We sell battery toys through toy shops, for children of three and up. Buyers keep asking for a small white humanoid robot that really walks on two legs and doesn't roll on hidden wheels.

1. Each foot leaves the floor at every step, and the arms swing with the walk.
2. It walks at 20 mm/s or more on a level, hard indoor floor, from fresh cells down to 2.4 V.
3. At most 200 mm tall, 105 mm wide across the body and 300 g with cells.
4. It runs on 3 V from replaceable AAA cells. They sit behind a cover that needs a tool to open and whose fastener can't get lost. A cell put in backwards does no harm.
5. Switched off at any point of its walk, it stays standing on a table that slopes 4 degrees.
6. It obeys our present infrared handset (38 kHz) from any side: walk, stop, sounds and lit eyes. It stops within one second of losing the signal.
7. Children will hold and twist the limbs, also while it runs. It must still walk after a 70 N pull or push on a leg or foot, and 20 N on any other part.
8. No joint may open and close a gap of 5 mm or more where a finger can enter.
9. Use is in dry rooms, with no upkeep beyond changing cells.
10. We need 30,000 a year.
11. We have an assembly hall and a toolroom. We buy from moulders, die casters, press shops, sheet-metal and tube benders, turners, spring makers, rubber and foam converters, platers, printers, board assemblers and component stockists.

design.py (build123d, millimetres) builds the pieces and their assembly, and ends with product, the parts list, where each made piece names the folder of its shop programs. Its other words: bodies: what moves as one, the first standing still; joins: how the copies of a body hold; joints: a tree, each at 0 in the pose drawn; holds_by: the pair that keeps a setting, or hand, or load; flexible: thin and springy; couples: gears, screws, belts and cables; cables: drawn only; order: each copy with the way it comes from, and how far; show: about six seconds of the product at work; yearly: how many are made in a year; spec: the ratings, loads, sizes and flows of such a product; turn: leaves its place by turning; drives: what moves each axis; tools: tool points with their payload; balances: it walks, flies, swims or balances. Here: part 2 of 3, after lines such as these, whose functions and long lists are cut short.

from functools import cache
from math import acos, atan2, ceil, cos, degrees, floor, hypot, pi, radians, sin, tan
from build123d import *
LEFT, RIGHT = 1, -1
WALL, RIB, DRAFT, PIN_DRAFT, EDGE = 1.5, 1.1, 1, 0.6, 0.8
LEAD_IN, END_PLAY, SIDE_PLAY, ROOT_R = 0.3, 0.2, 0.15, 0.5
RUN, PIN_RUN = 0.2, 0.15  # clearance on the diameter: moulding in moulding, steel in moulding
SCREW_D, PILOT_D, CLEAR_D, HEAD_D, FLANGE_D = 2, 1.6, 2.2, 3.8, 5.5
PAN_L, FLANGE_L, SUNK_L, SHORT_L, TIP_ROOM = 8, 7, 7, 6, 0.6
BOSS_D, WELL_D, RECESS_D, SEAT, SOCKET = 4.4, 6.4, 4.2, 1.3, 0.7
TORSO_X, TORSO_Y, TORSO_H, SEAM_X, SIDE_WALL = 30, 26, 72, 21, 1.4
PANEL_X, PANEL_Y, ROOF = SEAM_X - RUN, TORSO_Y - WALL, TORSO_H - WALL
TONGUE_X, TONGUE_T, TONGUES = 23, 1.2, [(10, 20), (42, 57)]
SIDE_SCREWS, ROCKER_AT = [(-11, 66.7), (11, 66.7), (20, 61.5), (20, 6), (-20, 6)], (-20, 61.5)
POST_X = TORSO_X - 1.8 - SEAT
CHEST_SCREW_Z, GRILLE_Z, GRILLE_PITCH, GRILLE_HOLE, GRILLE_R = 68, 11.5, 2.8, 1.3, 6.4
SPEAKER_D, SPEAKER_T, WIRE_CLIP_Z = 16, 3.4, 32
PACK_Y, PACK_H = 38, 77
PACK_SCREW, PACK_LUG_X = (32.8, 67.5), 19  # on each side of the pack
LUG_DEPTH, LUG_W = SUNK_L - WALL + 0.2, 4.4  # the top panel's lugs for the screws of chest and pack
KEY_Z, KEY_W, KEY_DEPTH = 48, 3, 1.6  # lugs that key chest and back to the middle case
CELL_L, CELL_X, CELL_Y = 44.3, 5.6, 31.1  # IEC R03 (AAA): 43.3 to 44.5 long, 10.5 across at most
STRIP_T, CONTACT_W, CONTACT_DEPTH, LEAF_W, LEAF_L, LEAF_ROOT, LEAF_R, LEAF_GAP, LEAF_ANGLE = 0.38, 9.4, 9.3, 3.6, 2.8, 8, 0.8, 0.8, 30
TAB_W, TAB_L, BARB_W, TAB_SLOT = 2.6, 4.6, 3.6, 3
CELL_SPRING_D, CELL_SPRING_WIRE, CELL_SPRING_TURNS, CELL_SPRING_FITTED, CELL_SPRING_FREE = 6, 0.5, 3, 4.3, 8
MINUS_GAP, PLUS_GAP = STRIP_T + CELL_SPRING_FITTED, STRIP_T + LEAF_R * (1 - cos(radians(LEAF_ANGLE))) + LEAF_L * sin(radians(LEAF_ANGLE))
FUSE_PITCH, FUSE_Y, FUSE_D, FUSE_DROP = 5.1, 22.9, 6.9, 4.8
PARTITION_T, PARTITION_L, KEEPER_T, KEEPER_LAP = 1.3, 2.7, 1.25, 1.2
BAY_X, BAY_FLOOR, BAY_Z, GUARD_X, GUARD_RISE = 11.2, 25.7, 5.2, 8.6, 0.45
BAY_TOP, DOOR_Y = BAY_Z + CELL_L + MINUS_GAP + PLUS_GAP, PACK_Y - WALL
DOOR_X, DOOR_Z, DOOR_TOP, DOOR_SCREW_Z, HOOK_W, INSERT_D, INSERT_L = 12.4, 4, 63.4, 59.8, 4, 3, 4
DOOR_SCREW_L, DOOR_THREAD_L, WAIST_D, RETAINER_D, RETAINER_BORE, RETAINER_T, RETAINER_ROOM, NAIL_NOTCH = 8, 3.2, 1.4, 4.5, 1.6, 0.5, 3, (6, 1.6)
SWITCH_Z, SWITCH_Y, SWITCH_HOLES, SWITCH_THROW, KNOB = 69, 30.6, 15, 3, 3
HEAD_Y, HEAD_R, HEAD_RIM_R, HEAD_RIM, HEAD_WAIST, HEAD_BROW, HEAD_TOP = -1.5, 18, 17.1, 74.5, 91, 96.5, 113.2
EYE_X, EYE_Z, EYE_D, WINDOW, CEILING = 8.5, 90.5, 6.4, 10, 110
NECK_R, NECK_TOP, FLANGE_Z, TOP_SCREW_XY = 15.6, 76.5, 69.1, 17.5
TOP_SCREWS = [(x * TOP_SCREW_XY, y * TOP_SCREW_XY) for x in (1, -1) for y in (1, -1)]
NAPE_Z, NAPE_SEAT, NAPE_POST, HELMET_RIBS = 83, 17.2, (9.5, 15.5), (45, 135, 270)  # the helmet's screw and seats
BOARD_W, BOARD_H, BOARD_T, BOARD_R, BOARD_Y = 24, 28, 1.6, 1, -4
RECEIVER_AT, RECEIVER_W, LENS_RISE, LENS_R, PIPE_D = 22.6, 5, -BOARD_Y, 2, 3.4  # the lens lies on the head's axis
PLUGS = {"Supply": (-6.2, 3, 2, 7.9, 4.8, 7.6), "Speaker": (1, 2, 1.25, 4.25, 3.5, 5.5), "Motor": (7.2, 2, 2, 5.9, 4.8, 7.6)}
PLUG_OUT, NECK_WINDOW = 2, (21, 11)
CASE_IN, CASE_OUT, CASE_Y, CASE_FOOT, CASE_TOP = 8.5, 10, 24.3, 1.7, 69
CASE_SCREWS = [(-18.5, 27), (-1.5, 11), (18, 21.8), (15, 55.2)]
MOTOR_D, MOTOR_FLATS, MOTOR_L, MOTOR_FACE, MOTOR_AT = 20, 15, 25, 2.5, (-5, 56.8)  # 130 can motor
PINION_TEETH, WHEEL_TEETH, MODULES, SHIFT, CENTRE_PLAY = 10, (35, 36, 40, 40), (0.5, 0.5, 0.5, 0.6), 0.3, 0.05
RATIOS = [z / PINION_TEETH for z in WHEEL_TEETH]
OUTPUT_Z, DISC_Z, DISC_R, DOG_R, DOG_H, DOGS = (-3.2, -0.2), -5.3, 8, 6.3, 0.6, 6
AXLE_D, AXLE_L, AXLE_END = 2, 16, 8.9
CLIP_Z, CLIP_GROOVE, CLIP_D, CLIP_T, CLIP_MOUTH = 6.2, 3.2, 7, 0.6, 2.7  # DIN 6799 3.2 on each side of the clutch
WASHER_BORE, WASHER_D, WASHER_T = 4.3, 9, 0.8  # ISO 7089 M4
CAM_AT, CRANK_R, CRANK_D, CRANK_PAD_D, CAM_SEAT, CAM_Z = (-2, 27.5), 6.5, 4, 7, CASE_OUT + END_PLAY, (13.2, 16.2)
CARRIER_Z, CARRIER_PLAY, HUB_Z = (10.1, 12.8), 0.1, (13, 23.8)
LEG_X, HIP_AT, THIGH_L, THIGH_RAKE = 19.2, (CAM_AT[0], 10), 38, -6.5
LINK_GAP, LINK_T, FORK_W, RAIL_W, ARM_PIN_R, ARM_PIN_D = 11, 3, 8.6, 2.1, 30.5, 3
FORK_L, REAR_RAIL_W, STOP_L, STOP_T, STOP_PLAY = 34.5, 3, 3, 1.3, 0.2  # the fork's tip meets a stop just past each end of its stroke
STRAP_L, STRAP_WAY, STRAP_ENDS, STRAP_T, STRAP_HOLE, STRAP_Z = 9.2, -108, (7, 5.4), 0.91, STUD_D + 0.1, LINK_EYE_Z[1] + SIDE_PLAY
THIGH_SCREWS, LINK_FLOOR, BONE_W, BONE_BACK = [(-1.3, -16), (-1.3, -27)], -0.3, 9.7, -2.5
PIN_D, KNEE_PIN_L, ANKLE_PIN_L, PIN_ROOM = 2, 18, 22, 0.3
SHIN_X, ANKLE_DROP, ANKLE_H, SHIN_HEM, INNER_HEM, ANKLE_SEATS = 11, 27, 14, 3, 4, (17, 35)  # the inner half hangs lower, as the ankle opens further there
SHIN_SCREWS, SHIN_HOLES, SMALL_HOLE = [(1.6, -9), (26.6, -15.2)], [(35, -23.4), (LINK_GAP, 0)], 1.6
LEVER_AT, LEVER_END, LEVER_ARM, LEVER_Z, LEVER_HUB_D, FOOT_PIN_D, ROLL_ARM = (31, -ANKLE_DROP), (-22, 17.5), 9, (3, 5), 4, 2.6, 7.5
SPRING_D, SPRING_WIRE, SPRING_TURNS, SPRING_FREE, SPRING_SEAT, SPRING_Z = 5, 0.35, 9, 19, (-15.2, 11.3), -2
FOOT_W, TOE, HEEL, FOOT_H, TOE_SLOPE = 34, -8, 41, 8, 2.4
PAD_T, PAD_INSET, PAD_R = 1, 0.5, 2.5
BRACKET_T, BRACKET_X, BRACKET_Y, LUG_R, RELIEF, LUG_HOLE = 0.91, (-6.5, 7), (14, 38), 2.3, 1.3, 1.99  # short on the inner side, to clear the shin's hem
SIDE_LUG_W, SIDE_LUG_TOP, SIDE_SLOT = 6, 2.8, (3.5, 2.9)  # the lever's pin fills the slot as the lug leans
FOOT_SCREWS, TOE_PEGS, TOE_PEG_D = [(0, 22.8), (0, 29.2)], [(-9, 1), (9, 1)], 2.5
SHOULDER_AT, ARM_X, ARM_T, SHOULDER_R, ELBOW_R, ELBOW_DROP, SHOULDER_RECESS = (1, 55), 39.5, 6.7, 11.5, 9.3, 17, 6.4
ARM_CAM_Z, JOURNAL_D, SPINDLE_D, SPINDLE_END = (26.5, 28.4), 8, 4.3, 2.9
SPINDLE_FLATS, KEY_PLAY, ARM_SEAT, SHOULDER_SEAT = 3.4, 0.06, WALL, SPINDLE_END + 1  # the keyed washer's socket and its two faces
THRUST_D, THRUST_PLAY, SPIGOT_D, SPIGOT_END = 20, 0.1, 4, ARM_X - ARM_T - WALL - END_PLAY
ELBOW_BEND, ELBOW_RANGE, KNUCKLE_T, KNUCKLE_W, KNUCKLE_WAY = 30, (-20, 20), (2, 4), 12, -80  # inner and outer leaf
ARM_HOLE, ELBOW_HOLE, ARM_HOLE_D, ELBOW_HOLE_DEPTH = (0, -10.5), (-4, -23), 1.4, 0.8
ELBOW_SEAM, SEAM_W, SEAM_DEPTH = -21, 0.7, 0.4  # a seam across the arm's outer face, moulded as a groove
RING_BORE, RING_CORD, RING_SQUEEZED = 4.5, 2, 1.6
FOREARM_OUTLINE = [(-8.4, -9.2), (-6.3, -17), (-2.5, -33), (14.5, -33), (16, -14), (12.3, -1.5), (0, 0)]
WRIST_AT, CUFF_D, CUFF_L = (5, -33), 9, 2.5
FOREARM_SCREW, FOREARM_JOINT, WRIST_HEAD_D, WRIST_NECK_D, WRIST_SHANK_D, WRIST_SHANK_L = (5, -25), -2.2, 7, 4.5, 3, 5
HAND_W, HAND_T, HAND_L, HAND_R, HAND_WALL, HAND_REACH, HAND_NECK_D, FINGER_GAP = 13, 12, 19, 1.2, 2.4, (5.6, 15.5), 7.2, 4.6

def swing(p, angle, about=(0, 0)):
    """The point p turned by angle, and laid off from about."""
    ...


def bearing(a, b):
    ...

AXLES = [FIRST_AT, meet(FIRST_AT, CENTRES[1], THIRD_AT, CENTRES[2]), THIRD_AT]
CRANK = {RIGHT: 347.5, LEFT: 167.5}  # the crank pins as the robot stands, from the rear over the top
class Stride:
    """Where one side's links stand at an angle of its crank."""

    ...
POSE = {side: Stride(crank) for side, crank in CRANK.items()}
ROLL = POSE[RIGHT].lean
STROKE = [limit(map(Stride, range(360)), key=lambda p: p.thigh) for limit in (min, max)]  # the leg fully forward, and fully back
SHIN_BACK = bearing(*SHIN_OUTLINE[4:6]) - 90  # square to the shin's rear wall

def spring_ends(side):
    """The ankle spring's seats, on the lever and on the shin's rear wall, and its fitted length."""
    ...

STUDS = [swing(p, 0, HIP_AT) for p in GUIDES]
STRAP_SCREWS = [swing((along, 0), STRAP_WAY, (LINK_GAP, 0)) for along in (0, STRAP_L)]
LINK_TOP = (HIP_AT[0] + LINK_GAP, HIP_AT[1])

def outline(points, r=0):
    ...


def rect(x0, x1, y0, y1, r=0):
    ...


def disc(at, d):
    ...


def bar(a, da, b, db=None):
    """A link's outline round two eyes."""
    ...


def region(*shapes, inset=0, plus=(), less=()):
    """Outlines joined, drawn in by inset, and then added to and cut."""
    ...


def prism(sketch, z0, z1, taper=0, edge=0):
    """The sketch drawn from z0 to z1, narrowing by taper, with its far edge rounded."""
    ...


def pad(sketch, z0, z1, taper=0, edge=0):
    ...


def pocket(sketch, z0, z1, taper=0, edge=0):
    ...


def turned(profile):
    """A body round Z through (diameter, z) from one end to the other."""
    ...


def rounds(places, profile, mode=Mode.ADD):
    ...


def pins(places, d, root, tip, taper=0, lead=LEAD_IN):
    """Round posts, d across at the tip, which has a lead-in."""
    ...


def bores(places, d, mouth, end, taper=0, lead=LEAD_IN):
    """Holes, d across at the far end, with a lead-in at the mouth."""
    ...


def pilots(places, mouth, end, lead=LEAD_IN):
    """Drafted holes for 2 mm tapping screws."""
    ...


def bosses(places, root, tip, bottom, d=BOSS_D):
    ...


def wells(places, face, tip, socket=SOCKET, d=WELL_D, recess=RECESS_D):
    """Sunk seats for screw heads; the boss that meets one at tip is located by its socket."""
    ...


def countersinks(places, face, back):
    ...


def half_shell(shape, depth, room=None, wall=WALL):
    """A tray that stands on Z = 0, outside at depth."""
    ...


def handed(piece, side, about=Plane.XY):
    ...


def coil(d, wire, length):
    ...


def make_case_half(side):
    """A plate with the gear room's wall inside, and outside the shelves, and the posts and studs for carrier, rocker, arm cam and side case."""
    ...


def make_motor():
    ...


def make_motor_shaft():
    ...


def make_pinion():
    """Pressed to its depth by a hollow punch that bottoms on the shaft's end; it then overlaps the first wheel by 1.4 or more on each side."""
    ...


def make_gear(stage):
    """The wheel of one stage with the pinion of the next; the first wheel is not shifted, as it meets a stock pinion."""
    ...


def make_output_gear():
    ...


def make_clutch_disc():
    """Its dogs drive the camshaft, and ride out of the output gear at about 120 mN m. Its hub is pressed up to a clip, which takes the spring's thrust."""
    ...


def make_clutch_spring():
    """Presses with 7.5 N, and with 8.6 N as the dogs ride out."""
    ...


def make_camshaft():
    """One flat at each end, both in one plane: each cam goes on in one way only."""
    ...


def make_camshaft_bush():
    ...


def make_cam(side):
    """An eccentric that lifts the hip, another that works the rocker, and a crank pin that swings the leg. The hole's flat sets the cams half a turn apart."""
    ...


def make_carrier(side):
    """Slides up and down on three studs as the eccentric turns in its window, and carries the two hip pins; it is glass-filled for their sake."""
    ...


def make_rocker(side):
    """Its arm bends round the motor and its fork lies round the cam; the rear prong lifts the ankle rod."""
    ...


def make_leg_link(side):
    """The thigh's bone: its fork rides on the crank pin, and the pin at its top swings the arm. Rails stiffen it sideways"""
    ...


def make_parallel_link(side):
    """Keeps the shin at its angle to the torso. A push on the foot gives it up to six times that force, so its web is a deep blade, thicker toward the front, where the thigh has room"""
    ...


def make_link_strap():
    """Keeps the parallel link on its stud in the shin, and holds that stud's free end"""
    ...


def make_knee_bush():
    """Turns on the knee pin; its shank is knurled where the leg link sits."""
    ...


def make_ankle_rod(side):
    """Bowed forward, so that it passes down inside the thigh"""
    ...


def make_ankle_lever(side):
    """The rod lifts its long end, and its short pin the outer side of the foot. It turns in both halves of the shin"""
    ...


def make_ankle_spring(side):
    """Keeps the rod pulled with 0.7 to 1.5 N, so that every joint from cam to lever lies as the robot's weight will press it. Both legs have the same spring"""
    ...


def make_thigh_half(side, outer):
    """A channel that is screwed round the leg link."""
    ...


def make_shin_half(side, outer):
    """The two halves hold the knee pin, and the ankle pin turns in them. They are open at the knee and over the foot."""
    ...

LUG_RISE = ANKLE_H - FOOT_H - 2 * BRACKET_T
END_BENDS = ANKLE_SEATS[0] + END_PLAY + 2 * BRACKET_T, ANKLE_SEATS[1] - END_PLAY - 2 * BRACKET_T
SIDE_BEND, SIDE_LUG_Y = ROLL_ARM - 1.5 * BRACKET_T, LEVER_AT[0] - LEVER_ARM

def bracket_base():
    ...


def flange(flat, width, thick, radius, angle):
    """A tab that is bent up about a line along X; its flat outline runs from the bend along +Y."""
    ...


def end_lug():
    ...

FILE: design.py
def side_lug():
    reach = (SIDE_SLOT[0] - SIDE_SLOT[1]) / 2
    shape = region(rect(-SIDE_LUG_W / 2, SIDE_LUG_W / 2, 0, LUG_RISE), rect(-SIDE_LUG_W / 2, SIDE_LUG_W / 2, 0, LUG_RISE + SIDE_LUG_TOP, 1))
    return region(shape, less=[bar((-reach, LUG_RISE), SIDE_SLOT[1], (reach, LUG_RISE))])


@cache
def make_ankle_bracket(side):
    """The ankle pin is pressed through two lugs that are reamed in line; the lever's pin lies in the third."""
    with BuildPart() as p:
        pad(outline(bracket_base()), 0, BRACKET_T)
        with Locations(Pos(0, END_BENDS[0]) * Rot(0, 0, 180), Pos(0, END_BENDS[1])):
            add(flange(end_lug(), 2 * LUG_R, BRACKET_T, BRACKET_T, 90))
        add(Pos(SIDE_BEND, SIDE_LUG_Y) * Rot(0, 0, -90) * flange(side_lug(), SIDE_LUG_W, BRACKET_T, BRACKET_T, 90))
        bores(FOOT_SCREWS, CLEAR_D, 0, BRACKET_T, lead=0)
    return handed(p.part, side, Plane.YZ)


def foot_outline(inset, r):
    return rect(inset - FOOT_W / 2, FOOT_W / 2 - inset, TOE + inset, HEEL - inset, r)


def foot_body(inset, top):
    with BuildPart() as p:
        extrude(Pos(0, 0, PAD_T) * foot_outline(inset, 0), top - PAD_T)
        ground, upright = Plane.XY.offset(PAD_T), p.faces().filter_by(Plane.XY, reverse=True).sort_by(Axis.Y)
        draft(upright[0], ground, degrees(atan2(TOE_SLOPE, FOOT_H - PAD_T)))
        draft(p.faces().filter_by(lambda f: abs(f.normal_at().Z) < 0.01), ground, 3)
        fillet(p.edges().filter_by(lambda e: abs(e.tangent_at(0).Z) > 0.5), 3 - inset)
        fillet(p.edges().group_by(Axis.Z)[-1], max(EDGE - inset, 0.4))
    return p.part


@cache
def make_foot_top():
    under = FOOT_H - WALL
    with BuildPart() as p:
        add(foot_body(0, FOOT_H))
        add(foot_body(WALL, under), mode=Mode.SUBTRACT)
        bores(FOOT_SCREWS, BOSS_D + RUN + 0.05, FOOT_H, under, lead=0)
        pins(TOE_PEGS, 5, under, PAD_T + WALL, DRAFT, 0)
        bores(TOE_PEGS, TOE_PEG_D + RUN, PAD_T + WALL, under)
    return p.part


@cache
def make_sole():
    """The bracket's screws draw its ribs up against the foot top; two pegs locate the toe"""
    top, under = PAD_T + WALL, FOOT_H - WALL
    with BuildPart() as p:
        pad(rect(WALL + 0.2 - FOOT_W / 2, FOOT_W / 2 - WALL - 0.2, TOE + WALL + 0.65, HEEL - WALL - 0.2, 1.6), PAD_T, top)
        ribs = [rect(x - RIB / 2, x + RIB / 2, 7, HEEL - 4) for x in (-9, 9)] + [rect(-9, 9, y - RIB / 2, y + RIB / 2) for y in (9, 17, 35)]
        pad(region(*ribs), top, under, PIN_DRAFT)
        bosses(FOOT_SCREWS, top, FOOT_H - 0.1, PAD_T)
        pins(TOE_PEGS, TOE_PEG_D, top, top + 3)
    return p.part


@cache
def make_sole_pad():
    with BuildPart() as p:
        pad(foot_outline(PAD_INSET, PAD_R), 0, PAD_T)
    return p.part


# Arms

@cache
def make_arm_cam():
    """Its slot rides on the leg link's pin. It turns on the middle case's spigot and in the side case, whose two faces keep it and the arm upright.
    It takes the arm along by a rubber ring, which slips before the pin is hurt. Turned over, it serves the other arm"""
    reach = [hypot(s.arm_pin[0] - SHOULDER_AT[0], s.arm_pin[1] - SHOULDER_AT[1]) for s in map(Stride, range(0, 360, 5))]
    near, far = (0, 0.3 - min(reach)), (0, -0.3 - max(reach))
    with BuildPart() as p:
        pad(region(disc((0, 0), THRUST_D), bar((0, 0), JOURNAL_D + 3, far, 6.4), less=[bar(near, ARM_PIN_D + RUN, far)]), *ARM_CAM_Z)
        pocket(bar(near, ARM_PIN_D + RUN + 2 * LEAD_IN, far), ARM_CAM_Z[0], ARM_CAM_Z[0] + LEAD_IN, 45)
        pins([(0, 0)], JOURNAL_D, ARM_CAM_Z[1], ARM_X - ARM_T, PIN_DRAFT)
        bosses([(0, 0)], ARM_X - ARM_T, ARM_X + SPINDLE_END, ARM_X + SHOULDER_SEAT - FLANGE_L - TIP_ROOM, SPINDLE_D)
        pocket(region(disc((0, 0), JOURNAL_D), less=[rect(-SPINDLE_FLATS / 2, SPINDLE_FLATS / 2, -SPINDLE_D, SPINDLE_D)]), ARM_X + ARM_SEAT - END_PLAY, ARM_X + SPINDLE_END)  # flats for the washer
        bores([(0, 0)], SPIGOT_D + RUN, ARM_CAM_Z[0], SPIGOT_END + END_PLAY, PIN_DRAFT)
    return p.part


def spindle_key(grow):
    """The section of the spindle's end."""
    with BuildSketch() as s:
        Circle(SPINDLE_D / 2 + grow)
        Rectangle(SPINDLE_FLATS + 2 * grow, 2 * SPINDLE_D, mode=Mode.INTERSECT)
    return s.sketch


@cache
def make_shoulder_washer():
    """A cup that is keyed on the spindle's flats and screwed tight to its end. The arm slips on its rim, so that no torque reaches the screw"""
    with BuildPart() as p:
        pins([(0, 0)], SHOULDER_RECESS - RUN, ARM_SEAT, SHOULDER_SEAT, lead=0)
        pocket(spindle_key(KEY_PLAY / 2), ARM_SEAT, SPINDLE_END)
        pocket(spindle_key(KEY_PLAY / 2 + END_PLAY), ARM_SEAT, ARM_SEAT + END_PLAY, 45)
        bores([(0, 0)], CLEAR_D, SPINDLE_END, SHOULDER_SEAT, lead=0)
    return p.part


def upper_arm_outline():
    return bar((0, 0), 2 * SHOULDER_R, (0, -ELBOW_DROP), 2 * ELBOW_R)


def elbow_gap():
    """The gap in which the forearm's knuckle swings; its ends are the elbow's stops."""
    first, last = (KNUCKLE_WAY - ELBOW_BEND + a for a in ELBOW_RANGE)
    half, far = KNUCKLE_W / 2 + 0.02, ELBOW_R + 2
    corners = [((3, -half), first), ((far, -half), first), ((far + 2, 0), (first + last) / 2), ((far, half), last), ((3, half), last)]
    return outline([swing(p, a, (0, -ELBOW_DROP)) for p, a in corners])


@cache
def make_upper_arm_half(side, outer):
    """The shoulder's ring lies in the inner half and presses both halves against the keyed washer."""
    way, shoulder, elbow = 1 if outer else -1, [(0, 0)], [(0, -ELBOW_DROP)]
    inside, ring, ring_d = way * (ARM_T - WALL), -KNUCKLE_T[0] - RING_SQUEEZED, RING_BORE + 2 * RING_CORD + 0.6
    with BuildPart() as p:
        half_shell(upper_arm_outline(), way * ARM_T)
        pocket(elbow_gap(), 0, way * (KNUCKLE_T[outer] + END_PLAY), PIN_DRAFT)
        pins(shoulder, SHOULDER_RECESS + (2.6 if outer else 1.6), inside, 0, DRAFT, 0)
        if outer:
            bores(shoulder, SHOULDER_RECESS, ARM_T, ARM_SEAT, DRAFT, 0)
            bores(shoulder, SPINDLE_D + RUN + 0.03, 0, ARM_SEAT, PIN_DRAFT)
            pins(elbow, 9, inside, KNUCKLE_T[1], lead=0)
            pins(elbow, BOSS_D - 0.15, KNUCKLE_T[1], ring, PIN_DRAFT)
            pilots(elbow, ring, inside)
            bores([ARM_HOLE], ARM_HOLE_D, ARM_T, inside, lead=0)
            bores([ELBOW_HOLE], ARM_HOLE_D, ARM_T, ARM_T - ELBOW_HOLE_DEPTH, lead=0)
            pocket(rect(-SHOULDER_R, SHOULDER_R, ELBOW_SEAM - SEAM_W / 2, ELBOW_SEAM + SEAM_W / 2), ARM_T, ARM_T - SEAM_DEPTH, 10)
        else:
            pins(shoulder, ring_d + 2.4, inside, inside + WALL, lead=0)
            bores(shoulder, ring_d, -ARM_T, RING_SQUEEZED - ARM_T, lead=0)
            bores(shoulder, SPINDLE_D + RUN + 0.06, RING_SQUEEZED - ARM_T, 0, PIN_DRAFT, 0)
            wells(elbow, -ARM_T, ring, 0, ring_d)
    return handed(p.part, side)


def forearm_outline(inset=0):
    with BuildSketch() as s:
        add(region(outline(FOREARM_OUTLINE), inset=inset, less=[disc((0, 0), 2 * (ELBOW_R + 0.4 + inset))]))
        if not inset:
            fillet(s.vertices(), 1)
    return s.sketch


def wrist_seat():
    """Clear round the peg's neck, and tight on its knurled head."""
    neck, head = WRIST_NECK_D + RUN, WRIST_HEAD_D - 0.04
    return Pos(WRIST_AT) * Rot(-90, 0, 0) * turned([(neck, -0.5), (neck, WALL - 0.1), (head, WALL - 0.1), (head, WALL + 2)])


@cache
def make_forearm_half(side, outer):
    """The two halves clamp the wrist peg, and their knuckle turns in the upper arm."""
    way = 1 if outer else -1
    cradle = Pos(WRIST_AT) * rect(-10, WRIST_HEAD_D / 2 + WALL, 0, 2 * WALL)
    along, half = Rot(0, 0, KNUCKLE_WAY), KNUCKLE_W / 2
    knuckle = region(disc((0, 0), KNUCKLE_W), along * rect(0, ELBOW_R + 1.2, -half, half), less=[disc((0, 0), BOSS_D + RUN), region(disc((0, 0), 40), less=[disc((0, 0), 2 * ELBOW_R + 2.4)])])
    with BuildPart() as p:
        half_shell(forearm_outline(), way * ARM_T, region(forearm_outline(WALL), less=[cradle]))
        pad(knuckle, 0, way * KNUCKLE_T[outer], PIN_DRAFT)
        for y in (-4.4, 4.4):  # ribs lead the knuckle's load into the shell
            pad(along * rect(ELBOW_R + 0.6, ELBOW_R + 9, y - RIB / 2, y + RIB / 2), way * (ARM_T - WALL), 0, PIN_DRAFT)
        add(wrist_seat(), mode=Mode.SUBTRACT)
        if outer:
            bosses([FOREARM_SCREW], ARM_T - WALL, FOREARM_JOINT, ARM_T - WALL)
        else:
            wells([FOREARM_SCREW], -ARM_T, FOREARM_JOINT)
    return handed(p.part, side)


# The wrist peg's outline from its tip in the hand to its head in the forearm; the forearm's end lies at 0
WRIST_PEG = [(WRIST_SHANK_D - 0.6, -CUFF_L - WRIST_SHANK_L), (WRIST_SHANK_D, 0.3 - CUFF_L - WRIST_SHANK_L), (WRIST_SHANK_D, -CUFF_L), (CUFF_D - 0.6, -CUFF_L), (CUFF_D, 0.3 - CUFF_L), (CUFF_D, 0),
             (WRIST_NECK_D, 0), (WRIST_NECK_D, WALL + 0.1), (WRIST_HEAD_D, WALL + 0.1), (WRIST_HEAD_D, WALL + 1.6)]


@cache
def make_wrist_peg():
    """Shank and head are knurled."""
    with BuildPart() as p:
        add(turned(WRIST_PEG))
    return p.part


@cache
def make_hand():
    """A block of curled fingers on a neck, hollow on the palm's side: X to the palm, Z to the wrist, from the block's middle."""
    curl, half, end = -degrees(atan2(HAND_T - 2 * HAND_R, HAND_L - 2 * HAND_R)), HAND_W / 2, HAND_REACH[1]
    across = lambda sketch: extrude(Plane.XZ * (Rot(0, 0, curl) * sketch), HAND_W, both=True, mode=Mode.PRIVATE)
    neck = [(-HAND_REACH[0], 0)]
    with BuildPart() as p:
        for way in (1, -1):
            pad(rect(-HAND_L, HAND_L, -half, half), 0, way * HAND_L, DRAFT)
        add(across(rect(-HAND_L / 2, HAND_L / 2, -HAND_T / 2, HAND_T / 2, HAND_R)), mode=Mode.INTERSECT)
        pins(neck, HAND_NECK_D, 3, end, DRAFT, 0)
        palm = prism(rect(-1.4, 7.6, HAND_WALL - half, half - HAND_WALL, 1), HAND_T, -HAND_T, DRAFT)
        add(palm & across(rect(-HAND_L, HAND_L / 2 - HAND_WALL, HAND_WALL - HAND_T / 2, 2 * HAND_T)), mode=Mode.SUBTRACT)
        pocket(rect(-8.6, -2.6, -FINGER_GAP / 2, FINGER_GAP / 2, 0.8), -HAND_T, 2.2, DRAFT)
        bores(neck, WRIST_SHANK_D - 0.02, end, end - WRIST_SHANK_L - 0.4)  # pressed on the wrist peg's knurl
        bores(neck, 2.4, end - WRIST_SHANK_L - 0.4, 2.2, DRAFT, 0)
    return p.part


# Torso shell

def side_case_outline():
    return rect(-TORSO_Y, TORSO_Y, 0, TORSO_H, 1)


def hip_stop(pose, way):
    """A pad beside the tip of the leg link's fork at one end of its stroke, and the rib that backs it; way is 1 toward the rear"""
    face, fork = way * (FORK_W / 2 + STOP_PLAY), Pos(pose.hip) * Rot(0, 0, pose.fork - 90)
    x, y = swing((face + way * STOP_T / 2, FORK_L - STOP_L / 2), pose.fork - 90, pose.hip)
    rib = lambda end: rect(x, way * end, y - STOP_T / 2, y + STOP_T / 2)
    with BuildPart() as p:
        pad(region(fork * rect(face, face + way * STOP_T, FORK_L - STOP_L, FORK_L), rib(PANEL_Y - WALL)), TORSO_X - SIDE_WALL, LEG_X - LINK_T / 2, PIN_DRAFT, LEAD_IN)
        pad(rib(TORSO_Y - 1), TORSO_X - SIDE_WALL, SEAM_X, PIN_DRAFT)
    return p.part


@cache
def make_side_case(side):
    """A tray that is open underneath for the leg. It keeps leg, rod and rocker on their pins, and stops a leg that is forced past its stroke."""
    inside = TORSO_X - SIDE_WALL
    with BuildPart() as p:
        pad(side_case_outline(), SEAM_X, TORSO_X, DRAFT, EDGE)
        pocket(rect(SIDE_WALL - TORSO_Y, TORSO_Y - SIDE_WALL, -3, TORSO_H - SIDE_WALL, 0.5), SEAM_X, inside, DRAFT)
        wells([*SIDE_SCREWS, ROCKER_AT], TORSO_X, POST_X)
        for y, z in SIDE_SCREWS[:2]:
            pad(rect(y - 1, y + 1, z + 2.6, TORSO_H - 1), inside, POST_X)
        for pose, way in zip(STROKE, (1, -1)):
            add(hip_stop(pose, way))
        # The shoulder's bearing, and round it a ring on which the arm leans
        pins([SHOULDER_AT], JOURNAL_D + 3, TORSO_X, ARM_X - ARM_T - LEAD_IN, lead=0)
        pad(region(disc(SHOULDER_AT, THRUST_D), less=[disc(SHOULDER_AT, THRUST_D - 2 * RIB)]), TORSO_X, ARM_X - ARM_T - THRUST_PLAY)
        bores([SHOULDER_AT], JOURNAL_D + RUN, inside, ARM_X - ARM_T - LEAD_IN, PIN_DRAFT)
        bores([LINK_TOP], 2.6, TORSO_X, inside, lead=0)
    return handed(p.part, side)


def tongues(spans, face):
    """Strips that run under the side cases' rims, from a panel's inner face."""
    for way in (1, -1):
        for low, high in spans:
            pad(rect(way * (PANEL_X - WALL), way * TONGUE_X, low, high), face, face - TONGUE_T)


def case_keys():
    for x in (1, -1):
        pad(rect(x * (CASE_IN - 0.3), x * (CASE_OUT + 0.3), KEY_Z - KEY_W / 2, KEY_Z + KEY_W / 2), PANEL_Y, CASE_Y - KEY_DEPTH + END_PLAY)


@cache
def make_chest_panel():
    """X to the robot's left, Y up, Z forward."""
    steps = [k * GRILLE_PITCH for k in range(-3, 4)]
    with BuildPart() as p:
        pad(rect(-PANEL_X, PANEL_X, 0, TORSO_H), PANEL_Y, TORSO_Y)
        chamfer(p.faces().sort_by(Axis.Z)[-1].edges(), 0.4)
        tongues(TONGUES, PANEL_Y)
        case_keys()
        cradle = region(disc((0, GRILLE_Z), SPEAKER_D + 0.3 + 2 * RIB), less=[disc((0, GRILLE_Z), SPEAKER_D + 0.3), rect(5, 12, 0, 30), rect(-12, -5, 0, 30)])
        pad(cradle, PANEL_Y, PANEL_Y - 2)
        for x in (1, -1):  # a clip for the speaker's leads
            pad(rect(x * 1.1, x * (1.1 + RIB), WIRE_CLIP_Z - 2, WIRE_CLIP_Z + 2), PANEL_Y, PANEL_Y - 2)
        bores([(x, GRILLE_Z + y) for x in steps for y in steps if hypot(x, y) < GRILLE_R], GRILLE_HOLE, TORSO_Y, PANEL_Y, lead=0)
        countersinks([(0, CHEST_SCREW_Z)], TORSO_Y, PANEL_Y)
    return p.part


def chest_screw_pilot():
    return Pos(0, -PANEL_Y - HEAD_Y, CHEST_SCREW_Z) * Rot(-90, 0, 0) * turned([(PILOT_D + 0.6, 0), (PILOT_D, LEAD_IN), (PILOT_D, LUG_DEPTH)])


def pack_screw_pilot(side):
    return Pos(side * PACK_LUG_X, PACK_SCREW[0] - HEAD_Y, PACK_SCREW[1]) * Rot(0, -side * 90, 0) * turned([(PILOT_D + 0.6, 0), (PILOT_D, LEAD_IN), (PILOT_D, LUG_DEPTH)])


PACK_FACE = PANEL_X - (PACK_SCREW[0] - PANEL_Y) * tan(radians(DRAFT))


def pack_countersink(side, reach=0.1):
    """In the back panel's own frame."""
    profile = [(CLEAR_D, -WALL - 0.1), (CLEAR_D, -0.9), (HEAD_D + 0.2, 0), (HEAD_D + 0.2 + reach / 20, reach)]
    return Pos(side * PACK_FACE, PACK_SCREW[1], PACK_SCREW[0]) * Rot(0, side * 90, 0) * turned(profile)


@cache
def make_top_panel():
    """Drawn round the neck. Its upstand closes the front of the back pack; chest and pack are screwed to its lugs."""
    front, rear = -PANEL_Y - HEAD_Y, PANEL_Y - HEAD_Y
    with BuildPart() as p:
        pad(rect(-PANEL_X, PANEL_X, front, rear - 0.05), ROOF, TORSO_H)
        extrude(Plane.YZ * outline([(rear - 2.6, TORSO_H), (rear - 0.05, TORSO_H), (rear - 0.15, PACK_H), (rear - 1.4, PACK_H)]), PANEL_X - 0.1, both=True)
        tongues([(-8, 8)], ROOF)
        pad(rect(-2.3, 2.3, front, front + LUG_DEPTH), ROOF, CHEST_SCREW_Z - 2.3, PIN_DRAFT)
        add(chest_screw_pilot(), mode=Mode.SUBTRACT)
        for x in (1, -1):
            ends, y = (x * (PACK_LUG_X - LUG_DEPTH), x * PACK_LUG_X), PACK_SCREW[0] - HEAD_Y
            pad(rect(*ends, rear - 1, y + LUG_W / 2), ROOF, TORSO_H)
            pad(rect(*ends, y - LUG_W / 2, y + LUG_W / 2), ROOF, PACK_SCREW[1] - 2.3, PIN_DRAFT)
            add(pack_screw_pilot(x), mode=Mode.SUBTRACT)
        bores([(0, 0)], 2 * NECK_R + 0.3, ROOF, TORSO_H)
        countersinks(TOP_SCREWS, TORSO_H, ROOF)
    return p.part


def tab_windows():
    """Where the contacts' tabs pass through the bay's floor."""
    return [rect(x - TAB_SLOT / 2, x + TAB_SLOT / 2, z, z + 1) for x in (CELL_X, -CELL_X) for z in (BAY_Z, BAY_TOP - 1)]


def hook_window():
    return rect(-HOOK_W / 2 - 0.2, HOOK_W / 2 + 0.2, WALL + 0.6, BAY_Z)


@cache
def make_back_panel():
    """X to the robot's right, Y up, Z rearward. The pack, with the cell bay and the switch's seat"""
    bay, ears = rect(-BAY_X, BAY_X, BAY_Z, BAY_TOP, 0.3), [(x * SWITCH_HOLES / 2, SWITCH_Z) for x in (1, -1)]
    notch, insert_top = rect(-NAIL_NOTCH[0] / 2, NAIL_NOTCH[0] / 2, DOOR_TOP - 1, DOOR_TOP + NAIL_NOTCH[1], 0.5), DOOR_Y - RETAINER_ROOM
    fuse, edge = (CELL_X - FUSE_PITCH / 2, BAY_TOP - STRIP_T - FUSE_DROP), CELL_X + CONTACT_W / 2
    with BuildPart() as p:
        pad(rect(-PANEL_X, PANEL_X, 0, PACK_H, 1), PANEL_Y, PACK_Y, DRAFT, EDGE)
        pocket(rect(WALL - PANEL_X, PANEL_X - WALL, WALL, PACK_H - WALL, 0.5), PANEL_Y, DOOR_Y, DRAFT)
        pad(region(rect(-DOOR_X - 1.3, DOOR_X + 1.3, 1, DOOR_TOP + 1.3, 1), region(notch, inset=-1.1)), DOOR_Y, DOOR_Y - 1.2)
        pad(rect(-BAY_X - 1.4, BAY_X + 1.4, BAY_Z - 1.4, BAY_TOP + 1.4, 1), DOOR_Y, PANEL_Y, PIN_DRAFT)
        pins([(0, DOOR_SCREW_Z)], RETAINER_D + 2.3, DOOR_Y, insert_top - INSERT_L - 2.2, PIN_DRAFT, 0)
        pocket(region(rect(-DOOR_X - RUN, DOOR_X + RUN, DOOR_Z - RUN, DOOR_TOP + RUN, 1), notch), PACK_Y, DOOR_Y)
        pocket(bay, BAY_FLOOR, DOOR_Y, -PIN_DRAFT)
        bores([(0, DOOR_SCREW_Z)], RETAINER_D + 0.3, DOOR_Y, insert_top, DRAFT, 0)
        bores([(0, DOOR_SCREW_Z)], INSERT_D - 0.02, insert_top, insert_top - INSERT_L - 1, lead=0)  # the hole for an M2 heat-set insert, whose knurl stands 0.3 over it and is not drawn
        pocket(hook_window(), PANEL_Y, DOOR_Y)
        # Ribs keep the contacts at the bay's ends and the cells apart
        for x in (1, -1):
            for z in (BAY_Z + 1, BAY_TOP - 1 - KEEPER_T):
                pad(rect(x * (edge - KEEPER_LAP), x * (BAY_X + 0.5), z, z + KEEPER_T), BAY_FLOOR, DOOR_Y - 2, PIN_DRAFT)
        # A partition stands between the plus and the minus contact, higher than both, and laps their inner edges
        lap = CELL_X - CONTACT_W / 2 + KEEPER_LAP
        pad(rect(-PARTITION_T / 2, PARTITION_T / 2, BAY_TOP - PARTITION_L, BAY_TOP + 0.5), BAY_FLOOR, DOOR_Y - END_PLAY, PIN_DRAFT)
        pad(rect(-lap, lap, BAY_TOP - 1 - KEEPER_T, BAY_TOP - 1), BAY_FLOOR, DOOR_Y - 2, PIN_DRAFT)
        # Beside each plus contact a guard stands proud, so that a cell the wrong way round touches nothing
        for x, end, way in ((1, BAY_TOP, -1), (-1, BAY_Z, 1)):
            pad(rect(x * GUARD_X, x * (BAY_X + 0.5), end + way, end + way * (PLUS_GAP + GUARD_RISE)), BAY_FLOOR, DOOR_Y - 2, PIN_DRAFT)
        pad(rect(-RIB / 2, RIB / 2, BAY_Z + 6, BAY_TOP - 6), BAY_FLOOR, BAY_FLOOR + 2.4)
        pocket(region(*tab_windows()), PANEL_Y, BAY_FLOOR)
        pad(region(disc(fuse, FUSE_D + RUN + 2 * RIB), less=[disc(fuse, FUSE_D + RUN), Pos(fuse) * rect(-6, 6, 1.5, 6)]), PANEL_Y, FUSE_Y - 1)  # the fuse's cradle
        for x in (1, -1):
            add(pack_countersink(x), mode=Mode.SUBTRACT)
        bosses(ears, DOOR_Y, SWITCH_Y, DOOR_Y + 0.4)
        pocket(rect(-(KNOB + SWITCH_THROW) / 2 - 0.5, (KNOB + SWITCH_THROW) / 2 + 0.5, SWITCH_Z - KNOB / 2 - 0.4, SWITCH_Z + KNOB / 2 + 0.4), DOOR_Y, PACK_Y)
        tongues(TONGUES, PANEL_Y)
        case_keys()
    return p.part


@cache
def make_battery_door():
    """Hooked at the bottom, with a captive screw at the top"""
    with BuildPart() as p:
        pad(rect(-DOOR_X, DOOR_X, DOOR_Z, DOOR_TOP, 1), DOOR_Y, PACK_Y)
        pad(rect(-HOOK_W / 2, HOOK_W / 2, DOOR_Z - 1.5, BAY_Z - 0.1), DOOR_Y, DOOR_Y - 1.1)
        countersinks([(0, DOOR_SCREW_Z)], PACK_Y, DOOR_Y)
    return p.part


# Cell contacts: X across the bay, Y out from its floor, Z toward the cell

def contact_tab(x, cells):
    """The solder tab. A contact has two barbs, on its outermost edges, which catch under the bay's floor."""
    under, tip = PANEL_Y - BAY_FLOOR - 0.3, [(TAB_W / 2, -TAB_L)]
    barb = [(TAB_W / 2, under), (BARB_W / 2, under), (TAB_W / 2, under - 1.4)]
    left, right = ([(TAB_W / 2, 0), *(barb if x == end else []), *tip] for end in (cells[0], cells[-1]))
    return [(x - a, b) for a, b in left] + [(x + a, b) for a, b in right[::-1]]


def contact_outline(cells):
    left, right = cells[0] - CONTACT_W / 2, cells[-1] + CONTACT_W / 2
    return [(left, 0), *(p for x in cells for p in contact_tab(x, cells)), (right, 0), (right, CONTACT_DEPTH), (left, CONTACT_DEPTH)]


def leaf_window(x):
    """The slot that frees a tongue on three sides."""
    near, wide = LEAF_ROOT - LEAF_L - radians(LEAF_ANGLE) * (LEAF_R + 0.43 * STRIP_T), LEAF_W / 2 + LEAF_GAP
    half = [(LEAF_W / 2, near), (LEAF_W / 2, LEAF_ROOT + 0.2), (wide, LEAF_ROOT + 0.2), (wide, near - LEAF_GAP)]
    return [(x + a, b) for a, b in half] + [(x - a, b) for a, b in half[::-1]]


@cache
def make_contact(cells, leaves):
    """A stiff tongue meets a cell's plus pole; for a minus pole the plate is plain, and carries a spring."""
    with BuildPart() as p:
        pad(outline(contact_outline(cells)), 0, STRIP_T)
        for x in leaves:
            pocket(region(outline(leaf_window(x)), rect(x - LEAF_W / 2, x + LEAF_W / 2, leaf_window(x)[0][1], LEAF_ROOT)), 0, STRIP_T)
            add(Pos(x, LEAF_ROOT) * Rot(0, 0, 180) * flange(rect(-LEAF_W / 2, LEAF_W / 2, 0, LEAF_L), LEAF_W, STRIP_T, LEAF_R, LEAF_ANGLE))
    return p.part

@cache
def make_cell_spring():
    """Presses with 3.3 N on the shortest cell and 4.8 N on the longest."""
    return coil(CELL_SPRING_D, CELL_SPRING_WIRE, CELL_SPRING_FITTED)


# Head: drawn round its own axis, Z from the torso's underside

def helmet_body(inside):
    dome = HEAD_TOP - HEAD_BROW
    with BuildPart() as p:
        with BuildSketch(Plane.XZ):
            with BuildLine():
                if inside:
                    wall = Polyline((NECK_R + 0.3, HEAD_RIM), (NECK_R + 0.15, NECK_TOP), (NECK_R - 0.05, HEAD_BROW))
                    crown = TangentArc(wall @ 1, (8.2, CEILING), tangent=wall % 1)
                else:
                    wall = ThreePointArc((HEAD_RIM_R, HEAD_RIM), (HEAD_R, HEAD_WAIST), (HEAD_R - 0.1, HEAD_BROW))
                    crown = TangentArc(wall @ 1, (HEAD_R - dome + 0.5, HEAD_TOP), tangent=wall % 1)
                Polyline(crown @ 1, (0, (crown @ 1).Y), (0, HEAD_RIM), wall @ 0)
            make_face()
        revolve(axis=Axis.Z)
    return p.part


def eyes(reach=HEAD_R):
    funnel = turned([(EYE_D, 8), (EYE_D + 2 * (reach - 8) * tan(radians(3)), reach)])
    return [Pos(x, 0, EYE_Z) * Rot(90, 0, 0) * funnel for x in (EYE_X, -EYE_X)]


def crown_outline(grow):
    return rect(-WINDOW / 2 - grow, WINDOW / 2 + grow, -WINDOW / 2 - grow, WINDOW / 2 + grow, 0.6 + grow)


def nape(profile):
    """A body round the line of the helmet's screw, through (diameter, distance behind the head's axis)."""
    return Pos(0, 0, NAPE_Z) * Rot(-90, 0, 0) * turned(profile)


def nape_countersink(reach=HEAD_R):
    return nape([(CLEAR_D, NECK_R - 0.5), (CLEAR_D, NAPE_SEAT - 0.9), (HEAD_D + 0.2, NAPE_SEAT), (HEAD_D + 0.2 + (reach - NAPE_SEAT) / 20, reach)])


def nape_pilot():
    return nape([(PILOT_D - 0.06, NAPE_POST[0] - 0.2), (PILOT_D + 0.06, NAPE_POST[1] - 0.4), (PILOT_D + 0.8, NAPE_POST[1] + 0.1)])


@cache
def make_helmet():
    """Slips over the neck, and comes off by one screw at the nape."""
    with BuildPart() as room:
        add(helmet_body(True))
        # Three ribs stand on the neck
        for angle in HELMET_RIBS:
            pocket(Rot(0, 0, angle) * rect(NECK_R - WALL, HEAD_R, -0.8, 0.8), CEILING - 4, NECK_TOP, PIN_DRAFT)
        # Two ribs keep the board down
        for x in (1, -1):
            pocket(rect(x * 8, x * HEAD_R, BOARD_Y - BOARD_T / 2 - 0.7, BOARD_Y - BOARD_T / 2 + 0.7), HEAD_TOP, NECK_TOP + BOARD_H + 0.3, PIN_DRAFT)
    with BuildPart() as p:
        add(helmet_body(False))
        add(room.part, mode=Mode.SUBTRACT)
        add(nape_countersink(), mode=Mode.SUBTRACT)
        pocket(crown_outline(RUN / 2), CEILING, HEAD_TOP + 1)
        add(eyes(), mode=Mode.SUBTRACT)
    return p.part


@cache
def make_crown_window():
    """A light pipe leads down from its middle to the receiver's lens"""
    with BuildPart() as p:
        pad(crown_outline(1.1), CEILING - RIB, CEILING)
        pad(crown_outline(0), CEILING, HEAD_TOP + 0.1, edge=0.4)
        pocket(rect(-3.7, 3.7, -3.7, 3.7, 0.5), CEILING - RIB, HEAD_TOP - 1.2, DRAFT)
        pins([(0, 0)], PIPE_D, HEAD_TOP - 1.2, NECK_TOP + RECEIVER_AT + 4.5, DRAFT, 0)
    return p.part


@cache
def make_head_base():
    """The neck, with a flange under the top panel, guides for the board, a window for the plugs and a post for the helmet's screw."""
    deck = NECK_TOP - WALL
    flange_outline = region(disc((0, 0), 2 * NECK_R + 3.4), bar(TOP_SCREWS[0], 5, TOP_SCREWS[3]), bar(TOP_SCREWS[1], 5, TOP_SCREWS[2]), less=[rect(-6, 6, -TORSO_Y, -NECK_R - 1.2)])
    with BuildPart() as p:
        pad(flange_outline, FLANGE_Z, ROOF)
        pins([(0, 0)], 2 * NECK_R - 0.1, ROOF, NECK_TOP, PIN_DRAFT)
        bores([(0, 0)], 2 * (NECK_R - WALL), FLANGE_Z, deck, DRAFT, 0)
        pins(TOP_SCREWS, BOSS_D - 0.2, FLANGE_Z, TORSO_H - SUNK_L - 0.1, PIN_DRAFT, 0)
        pilots(TOP_SCREWS, ROOF, TORSO_H - SUNK_L - 0.1)
        pad(region(rect(-BOSS_D / 2, BOSS_D / 2, NAPE_POST[0], NECK_R), less=[region(disc((0, 0), 2 * HEAD_R), less=[disc((0, 0), 2 * NAPE_POST[1])])]), deck, NAPE_Z + 2.3, PIN_DRAFT)
        add(nape_pilot(), mode=Mode.SUBTRACT)
        for x in (1, -1):
            slot = rect(x * 10, x * (BOARD_W / 2 + END_PLAY), BOARD_Y - BOARD_T - SIDE_PLAY, BOARD_Y + SIDE_PLAY)
            pad(region(rect(x * (BOARD_W / 2 - 1.2), x * (BOARD_W / 2 + 1.4), BOARD_Y - BOARD_T - 1.4, BOARD_Y + 1.4, 0.5), less=[slot]), NECK_TOP, NECK_TOP + 9, PIN_DRAFT)
        pocket(rect(-NECK_WINDOW[0] / 2, NECK_WINDOW[0] / 2, BOARD_Y + SIDE_PLAY, BOARD_Y + NECK_WINDOW[1], 0.5), deck, NECK_TOP)
    return p.part


@cache
def make_board():
    """Step-up converter, controller, motor driver and eye lamps"""
    with BuildPart() as p:
        pad(rect(-BOARD_W / 2, BOARD_W / 2, 0, BOARD_H, BOARD_R), 0, BOARD_T)
    return p.part


# Bought parts

@cache
def make_screw(length, head="pan", pointed=True):
    shank = [(0.4, -length), (SCREW_D, 1.6 - length)] if pointed else [(1.6, -length), (SCREW_D, 0.2 - length)]
    crown = {"pan": [(SCREW_D, 0), (HEAD_D, 0), (HEAD_D, 0.96), (2.6, 1.66)],
             "flange": [(SCREW_D, 0), (FLANGE_D, 0), (FLANGE_D, 0.5), (HEAD_D, 0.6), (HEAD_D, 1), (2.6, 1.6)],
             "countersunk": [(SCREW_D, -1), (HEAD_D, -0.1), (HEAD_D, -0.05)]}[head]
    with BuildPart() as p:
        add(turned(shank + crown))
        pocket(region(rect(-1, 1, -0.22, 0.22), rect(-0.22, 0.22, -1, 1)), crown[-1][1], crown[-1][1] - 0.55)
    return p.part


@cache
def make_door_screw():
    """Waisted between head and thread, where its retaining washer rides."""
    start = DOOR_THREAD_L - DOOR_SCREW_L
    with BuildPart() as p:
        add(make_screw(DOOR_SCREW_L, "countersunk", False))
        pocket(region(disc((0, 0), HEAD_D), less=[disc((0, 0), WAIST_D)]), start, -WALL)
    return p.part


@cache
def make_retainer():
    with BuildPart() as p:
        pad(region(disc((0, 0), RETAINER_D), less=[disc((0, 0), RETAINER_BORE)]), 0, RETAINER_T)
    return p.part


@cache
def make_pin(length):
    with BuildPart() as p:
        add(turned([(PIN_D - 0.4, 0), (PIN_D, 0.2), (PIN_D, length - 0.2), (PIN_D - 0.4, length)]))
    return p.part


@cache
def make_washer():
    with BuildPart() as p:
        pad(region(disc((0, 0), WASHER_D), less=[disc((0, 0), WASHER_BORE)]), 0, WASHER_T)
    return p.part


@cache
def make_clip():
    half = [(0, CLIP_MOUTH / 2), (CLIP_GROOVE / 2, CLIP_MOUTH / 2), (CLIP_D / 2 + 1, CLIP_GROOVE / 2)]
    with BuildPart() as p:
        pad(region(disc((0, 0), CLIP_D), less=[disc((0, 0), CLIP_GROOVE), outline([(x, -y) for x, y in half] + half[::-1])]), 0, CLIP_T)
    return p.part


@cache
def make_friction_ring():
    with BuildPart() as p:
        Torus((RING_BORE + RING_CORD) / 2, RING_CORD / 2)
    return p.part


@cache
def make_insert():
    with BuildPart() as p:
        pad(region(disc((0, 0), INSERT_D), less=[disc((0, 0), SCREW_D)]), 0, -INSERT_L)
    return p.part


@cache
def make_fuse():
    """A radial disc in a cradle in front of the bay, with one leg on the plus contact's tab."""
    with BuildPart() as p:
        pad(disc((FUSE_PITCH / 2, -FUSE_DROP), FUSE_D), -1.5, 1.5)
        pad(region(rect(-0.25, 0.25, -4, 0), rect(-1.2, 0, -0.5, 0), rect(FUSE_PITCH - 0.25, FUSE_PITCH + 0.25, -4, 1.5)), -0.25, 0.25)
    return p.part


@cache
def make_cell():
    with BuildPart() as p:
        add(turned([(9.5, 0), (10.3, 0.5), (10.3, 42.6), (9.5, 43.1), (3.7, 43.1), (3.7, CELL_L)]))
    return p.part


@cache
def make_speaker():
    with BuildPart() as p:
        add(turned([(SPEAKER_D, 0), (SPEAKER_D, -2), (9, -2.2), (9, -SPEAKER_T)]))
        rounds([(0, 0)], [(SPEAKER_D - 2, 0), (6, -1)], Mode.SUBTRACT)
    return p.part


@cache
def make_switch():
    with BuildPart() as p:
        pad(rect(-9.7, 9.7, -2.9, 2.9, 0.8), 0, -0.4)
        pad(rect(-5.4, 5.4, -2.9, 2.9), -0.4, -5.4)
        pad(region(*(rect(x - 0.7, x + 0.7, -0.2, 0.2) for x in (-3, 0, 3))), -5.4, -8)
        bores([(x * SWITCH_HOLES / 2, 0) for x in (1, -1)], CLEAR_D, 0, -0.4, lead=0)
        travel = (KNOB + SWITCH_THROW) / 2 + 0.02
        pocket(rect(-travel, travel, -KNOB / 2 - 0.05, KNOB / 2 + 0.05), 0, -1)
        pocket(rect(-travel - 1, travel + 1, -2.1, 2.1), -1, -3.1)
    return p.part


@cache
def make_switch_knob():
    with BuildPart() as p:
        pad(rect(-KNOB / 2 - 0.9, KNOB / 2 + 0.9, -2.05, 2.05), -3.05, -1.05)
        pad(rect(-KNOB / 2, KNOB / 2, -KNOB / 2, KNOB / 2), -1.05, PACK_Y - SWITCH_Y + 1.5)
    return p.part


def plug_body(name, grow):
    """A plug's keyed section."""
    *_, wide, high, _ = PLUGS[name]
    return region(rect(0.55 - wide / 2 - grow, wide / 2 - 0.55 + grow, 0.6 - grow, high - 0.9 + grow), rect(-0.8 - grow, 0.8 + grow, 1, high - 0.5 + grow))


@cache
def make_header(name):
    *_, wide, high, long = PLUGS[name]
    with BuildPart() as p:
        pad(rect(-wide / 2, wide / 2, 0, high), 0, long)
        pocket(plug_body(name, -0.01), 0, long - 2.8)
    return p.part


@cache
def make_plug(name):
    with BuildPart() as p:
        pad(plug_body(name, 0), -PLUG_OUT, PLUGS[name][-1] - 2.8)
    return p.part


@cache
def make_receiver():
    """Stands on the board's rear face and looks up."""
    with BuildPart() as p:
        pad(rect(-RECEIVER_W / 2, RECEIVER_W / 2, 0, 7), -1.1, 1.7)
        with Locations((0, LENS_RISE, 1.7)):
            Sphere(LENS_R, arc_size1=0, align=(Align.CENTER, Align.CENTER, Align.MIN))
    return p.part


# Where the pieces stand

TORSO = Pos(0, 0, ANKLE_H + (ANKLE_DROP - POSE[RIGHT].knee[1]) * cos(radians(ROLL)) + LEG_X * sin(radians(ROLL))) * Rot(0, -ROLL, 0)
SIDE, CHEST, BACK = (TORSO * Location(plane) for plane in (Plane.YZ, Plane.XZ, Plane((0, 0, 0), (-1, 0, 0), (0, 1, 0))))
HEAD = TORSO * Pos(0, HEAD_Y)
OVER = Rot(180, 0, 0)
OUT, HAND_OF = {LEFT: Rot(0, 0, 0), RIGHT: OVER}, {LEFT: Rot(0, 0, 0), RIGHT: Rot(0, 180, 0)}


def side_view(at, z=0, angle=0):
    return SIDE * Pos(*at, z) * Rot(0, 0, angle)


def both(place):
    return {side: place(side, POSE[side]) for side in (LEFT, RIGHT)}


THIGH = both(lambda s, p: side_view(p.hip, s * LEG_X, p.thigh))
LINK = both(lambda s, p: side_view((p.hip[0] + LINK_GAP, p.hip[1]), s * LEG_X, p.thigh))
SHIN = both(lambda s, p: side_view(p.knee, s * LEG_X))
LEVER = both(lambda s, p: SHIN[s] * Pos(LEVER_AT) * Rot(0, 0, p.lever))
ROD = both(lambda s, p: side_view(p.rod_top, s * LEG_X, bearing(p.rod_top, p.rod_foot) + 90))
SPRING = both(lambda s, p: SHIN[s] * Pos(*spring_ends(s)[0], s * SPRING_Z) * Rot(0, 0, SHIN_BACK) * Rot(0, 90, 0))
FOOT = both(lambda s, p: Pos((SHIN[s] * Pos(0, -ANKLE_DROP)).position) * Rot(0, -ROLL - s * p.lean, 0) * Pos(0, 0, -ANKLE_H))
ARM = both(lambda s, p: side_view(SHOULDER_AT, s * ARM_X, p.arm))
FOREARM = both(lambda s, p: ARM[s] * Pos(0, -ELBOW_DROP) * Rot(0, 0, -ELBOW_BEND))
WRIST = both(lambda s, p: FOREARM[s] * Pos(WRIST_AT))


def mesh_angles():
    """The angles at which the output gear, the three compound gears and the pinion mesh, from the motor on."""
    places, angles = [MOTOR_AT, *AXLES, CAM_AT], [0]
    for k in (3, 2, 1, 0):
        line = bearing(places[k + 1], places[k])
        angles.insert(0, line + 180 + 180 / PINION_TEETH - (angles[0] - line) * RATIOS[k])
    return angles


GEAR_ANGLES = mesh_angles()
NAMES = {LEFT: "Left", RIGHT: "Right"}


def heads(frame, places, z, side=LEFT):
    """Screws whose heads bear at z and look to that side."""
    return [frame * Pos(*at, z) * OUT[side] for at in places]


def per_side(name, places):
    return {f"{NAMES[s]} {name}": places(s) for s in (LEFT, RIGHT)}


PAN_SCREWS = {
    "case": heads(SIDE, CASE_SCREWS, SEAT),
    **per_side("side case", lambda s: heads(SIDE, [*SIDE_SCREWS, ROCKER_AT], s * (POST_X + SEAT), s)),
    **per_side("thigh", lambda s: heads(THIGH[s], THIGH_SCREWS, s * (BONE_BACK - SEAT), -s)),
    **per_side("shin", lambda s: heads(SHIN[s], SHIN_SCREWS, -s * SEAT, -s)),
    **per_side("elbow", lambda s: heads(ARM[s], [(0, -ELBOW_DROP)], -s * (KNUCKLE_T[0] + RING_SQUEEZED + SEAT), -s)),
    **per_side("forearm", lambda s: heads(FOREARM[s], [FOREARM_SCREW], s * (FOREARM_JOINT - SEAT), -s)),
}
FLANGE_SCREWS = {
    **per_side("carrier", lambda s: heads(SIDE, STUDS, s * (CARRIER_Z[1] + CARRIER_PLAY), s)),
    **per_side("link", lambda s: heads(SHIN[s], STRAP_SCREWS, s * (STRAP_Z + STRAP_T), s)),
    **per_side("lever", lambda s: heads(LEVER[s], [(0, 0)], s * (SHIN_X + SIDE_PLAY), s)),
    **per_side("foot", lambda s: heads(FOOT[s], FOOT_SCREWS, FOOT_H + BRACKET_T)),
    **per_side("shoulder", lambda s: heads(ARM[s], [(0, 0)], s * SHOULDER_SEAT, s)),
}
SUNK_SCREWS = {
    "top": heads(HEAD, TOP_SCREWS, TORSO_H),
    "chest": heads(CHEST, [(0, CHEST_SCREW_Z)], TORSO_Y),
    "helmet": [HEAD * Pos(0, NAPE_SEAT, NAPE_Z) * Rot(-90, 0, 0)],
    **per_side("pack", lambda s: [TORSO * Pos(s * PACK_FACE, *PACK_SCREW) * Rot(0, s * 90, 0)]),
}
SWITCH = BACK * Pos(0, SWITCH_Z, SWITCH_Y)
BOARD = HEAD * Pos(0, BOARD_Y, NECK_TOP)
SOCKETS = {name: BOARD * Pos(x, 0) for name, (x, *_) in PLUGS.items()}
BAY_FOOT, BAY_HEAD = TORSO * Pos(0, BAY_FLOOR, BAY_Z), TORSO * Pos(0, BAY_FLOOR, BAY_TOP) * Rot(0, 180, 0)

if __name__ == "__main__":
    assembly = Compound(children=[
        SIDE * make_case_half(RIGHT),  # Right case half-1
        SIDE * make_case_half(LEFT),  # Left case half-1
        side_view(MOTOR_AT, MOTOR_FACE) * make_motor(),  # Motor-1
        side_view(MOTOR_AT, MOTOR_FACE) * make_motor_shaft(),  # Motor shaft-1
        side_view(MOTOR_AT, 0, GEAR_ANGLES[0]) * make_pinion(),  # Pinion-1
        side_view(AXLES[0], 0, GEAR_ANGLES[1]) * make_gear(0),  # First gear-1
        side_view(AXLES[1], 0, GEAR_ANGLES[2]) * make_gear(1),  # Second gear-1
        side_view(AXLES[2], 0, GEAR_ANGLES[3]) * make_gear(2),  # Third gear-1
        *[side_view(at, AXLE_END - AXLE_L) * make_pin(AXLE_L) for at in AXLES],  # Gear axle
        *[side_view(CAM_AT, side * CASE_OUT) * OUT[side] * make_camshaft_bush() for side in (LEFT, RIGHT)],  # Camshaft bush
        side_view(CAM_AT, 0, CRANK[RIGHT]) * make_camshaft(),  # Camshaft-1
        side_view(CAM_AT) * make_clutch_disc(),  # Clutch disc-1
        side_view(CAM_AT) * make_output_gear(),  # Output gear-1
        side_view(CAM_AT, OUTPUT_Z[1]) * make_clutch_spring(),  # Clutch spring-1
        side_view(CAM_AT, CLIP_Z - WASHER_T) * make_washer(),  # Washer-1
        *[side_view(CAM_AT, side * CLIP_Z) * OUT[side] * make_clip() for side in (LEFT, RIGHT)],  # Clip
        side_view(CAM_AT, 0, CRANK[LEFT]) * make_cam(LEFT),  # Left cam-1
        side_view(CAM_AT, 0, CRANK[RIGHT]) * make_cam(RIGHT),  # Right cam-1
        side_view(POSE[LEFT].hip) * make_carrier(LEFT),  # Left carrier-1
        side_view(POSE[RIGHT].hip) * make_carrier(RIGHT),  # Right carrier-1
        side_view(ROCKER_AT, 0, POSE[LEFT].rocker) * make_rocker(LEFT),  # Left rocker-1
        side_view(ROCKER_AT, 0, POSE[RIGHT].rocker) * make_rocker(RIGHT),  # Right rocker-1
        THIGH[LEFT] * make_leg_link(LEFT),  # Left leg link-1
        THIGH[RIGHT] * make_leg_link(RIGHT),  # Right leg link-1
        LINK[LEFT] * make_parallel_link(LEFT),  # Left parallel link-1
        LINK[RIGHT] * make_parallel_link(RIGHT),  # Right parallel link-1
        *[place * Pos(LINK_GAP, 0, s * STRAP_Z) * Rot(0, 0, STRAP_WAY) * OUT[s] * make_link_strap() for s, place in SHIN.items()],  # Link strap
        ROD[LEFT] * make_ankle_rod(LEFT),  # Left ankle rod-1
        ROD[RIGHT] * make_ankle_rod(RIGHT),  # Right ankle rod-1
        LEVER[LEFT] * make_ankle_lever(LEFT),  # Left ankle lever-1
        LEVER[RIGHT] * make_ankle_lever(RIGHT),  # Right ankle lever-1
        SPRING[LEFT] * make_ankle_spring(LEFT),  # Left ankle spring-1
        SPRING[RIGHT] * make_ankle_spring(RIGHT),  # Right ankle spring-1
        THIGH[LEFT] * make_thigh_half(LEFT, True),  # Left outer thigh-1
        THIGH[LEFT] * make_thigh_half(LEFT, False),  # Left inner thigh-1
        THIGH[RIGHT] * make_thigh_half(RIGHT, True),  # Right outer thigh-1
        THIGH[RIGHT] * make_thigh_half(RIGHT, False),  # Right inner thigh-1
        SHIN[LEFT] * make_shin_half(LEFT, True),  # Left outer shin-1
        SHIN[LEFT] * make_shin_half(LEFT, False),  # Left inner shin-1
        SHIN[RIGHT] * make_shin_half(RIGHT, True),  # Right outer shin-1
        SHIN[RIGHT] * make_shin_half(RIGHT, False),  # Right inner shin-1
        *[place * OUT[s] * make_knee_bush() for s, place in SHIN.items()],  # Knee bush
        *[place * Pos(0, 0, -KNEE_PIN_L / 2) * make_pin(KNEE_PIN_L) for place in SHIN.values()],  # Knee pin
        *[place * Pos((sum(ANKLE_SEATS) - ANKLE_PIN_L) / 2, -ANKLE_DROP) * Rot(0, 90, 0) * make_pin(ANKLE_PIN_L) for place in SHIN.values()],  # Ankle pin
        FOOT[LEFT] * Pos(0, 0, FOOT_H) * make_ankle_bracket(LEFT),  # Left ankle bracket-1
        FOOT[RIGHT] * Pos(0, 0, FOOT_H) * make_ankle_bracket(RIGHT),  # Right ankle bracket-1
        *[place * make_foot_top() for place in FOOT.values()],  # Foot top
        *[place * make_sole() for place in FOOT.values()],  # Sole
        *[place * make_sole_pad() for place in FOOT.values()],  # Sole pad
        *[side_view(SHOULDER_AT, 0, POSE[side].arm) * HAND_OF[side] * make_arm_cam() for side in (LEFT, RIGHT)],  # Arm cam
        ARM[LEFT] * make_upper_arm_half(LEFT, True),  # Left outer upper arm-1
        ARM[LEFT] * make_upper_arm_half(LEFT, False),  # Left inner upper arm-1
        ARM[RIGHT] * make_upper_arm_half(RIGHT, True),  # Right outer upper arm-1
        ARM[RIGHT] * make_upper_arm_half(RIGHT, False),  # Right inner upper arm-1
        FOREARM[LEFT] * make_forearm_half(LEFT, True),  # Left outer forearm-1
        FOREARM[LEFT] * make_forearm_half(LEFT, False),  # Left inner forearm-1
        FOREARM[RIGHT] * make_forearm_half(RIGHT, True),  # Right outer forearm-1
        FOREARM[RIGHT] * make_forearm_half(RIGHT, False),  # Right inner forearm-1
        *[place * Pos(0, 0, -s * (KNUCKLE_T[0] + RING_SQUEEZED / 2)) * make_friction_ring() for s, place in FOREARM.items()],  # Elbow ring
        *[place * Pos(0, 0, s * (RING_SQUEEZED / 2 - ARM_T)) * make_friction_ring() for s, place in ARM.items()],  # Shoulder ring
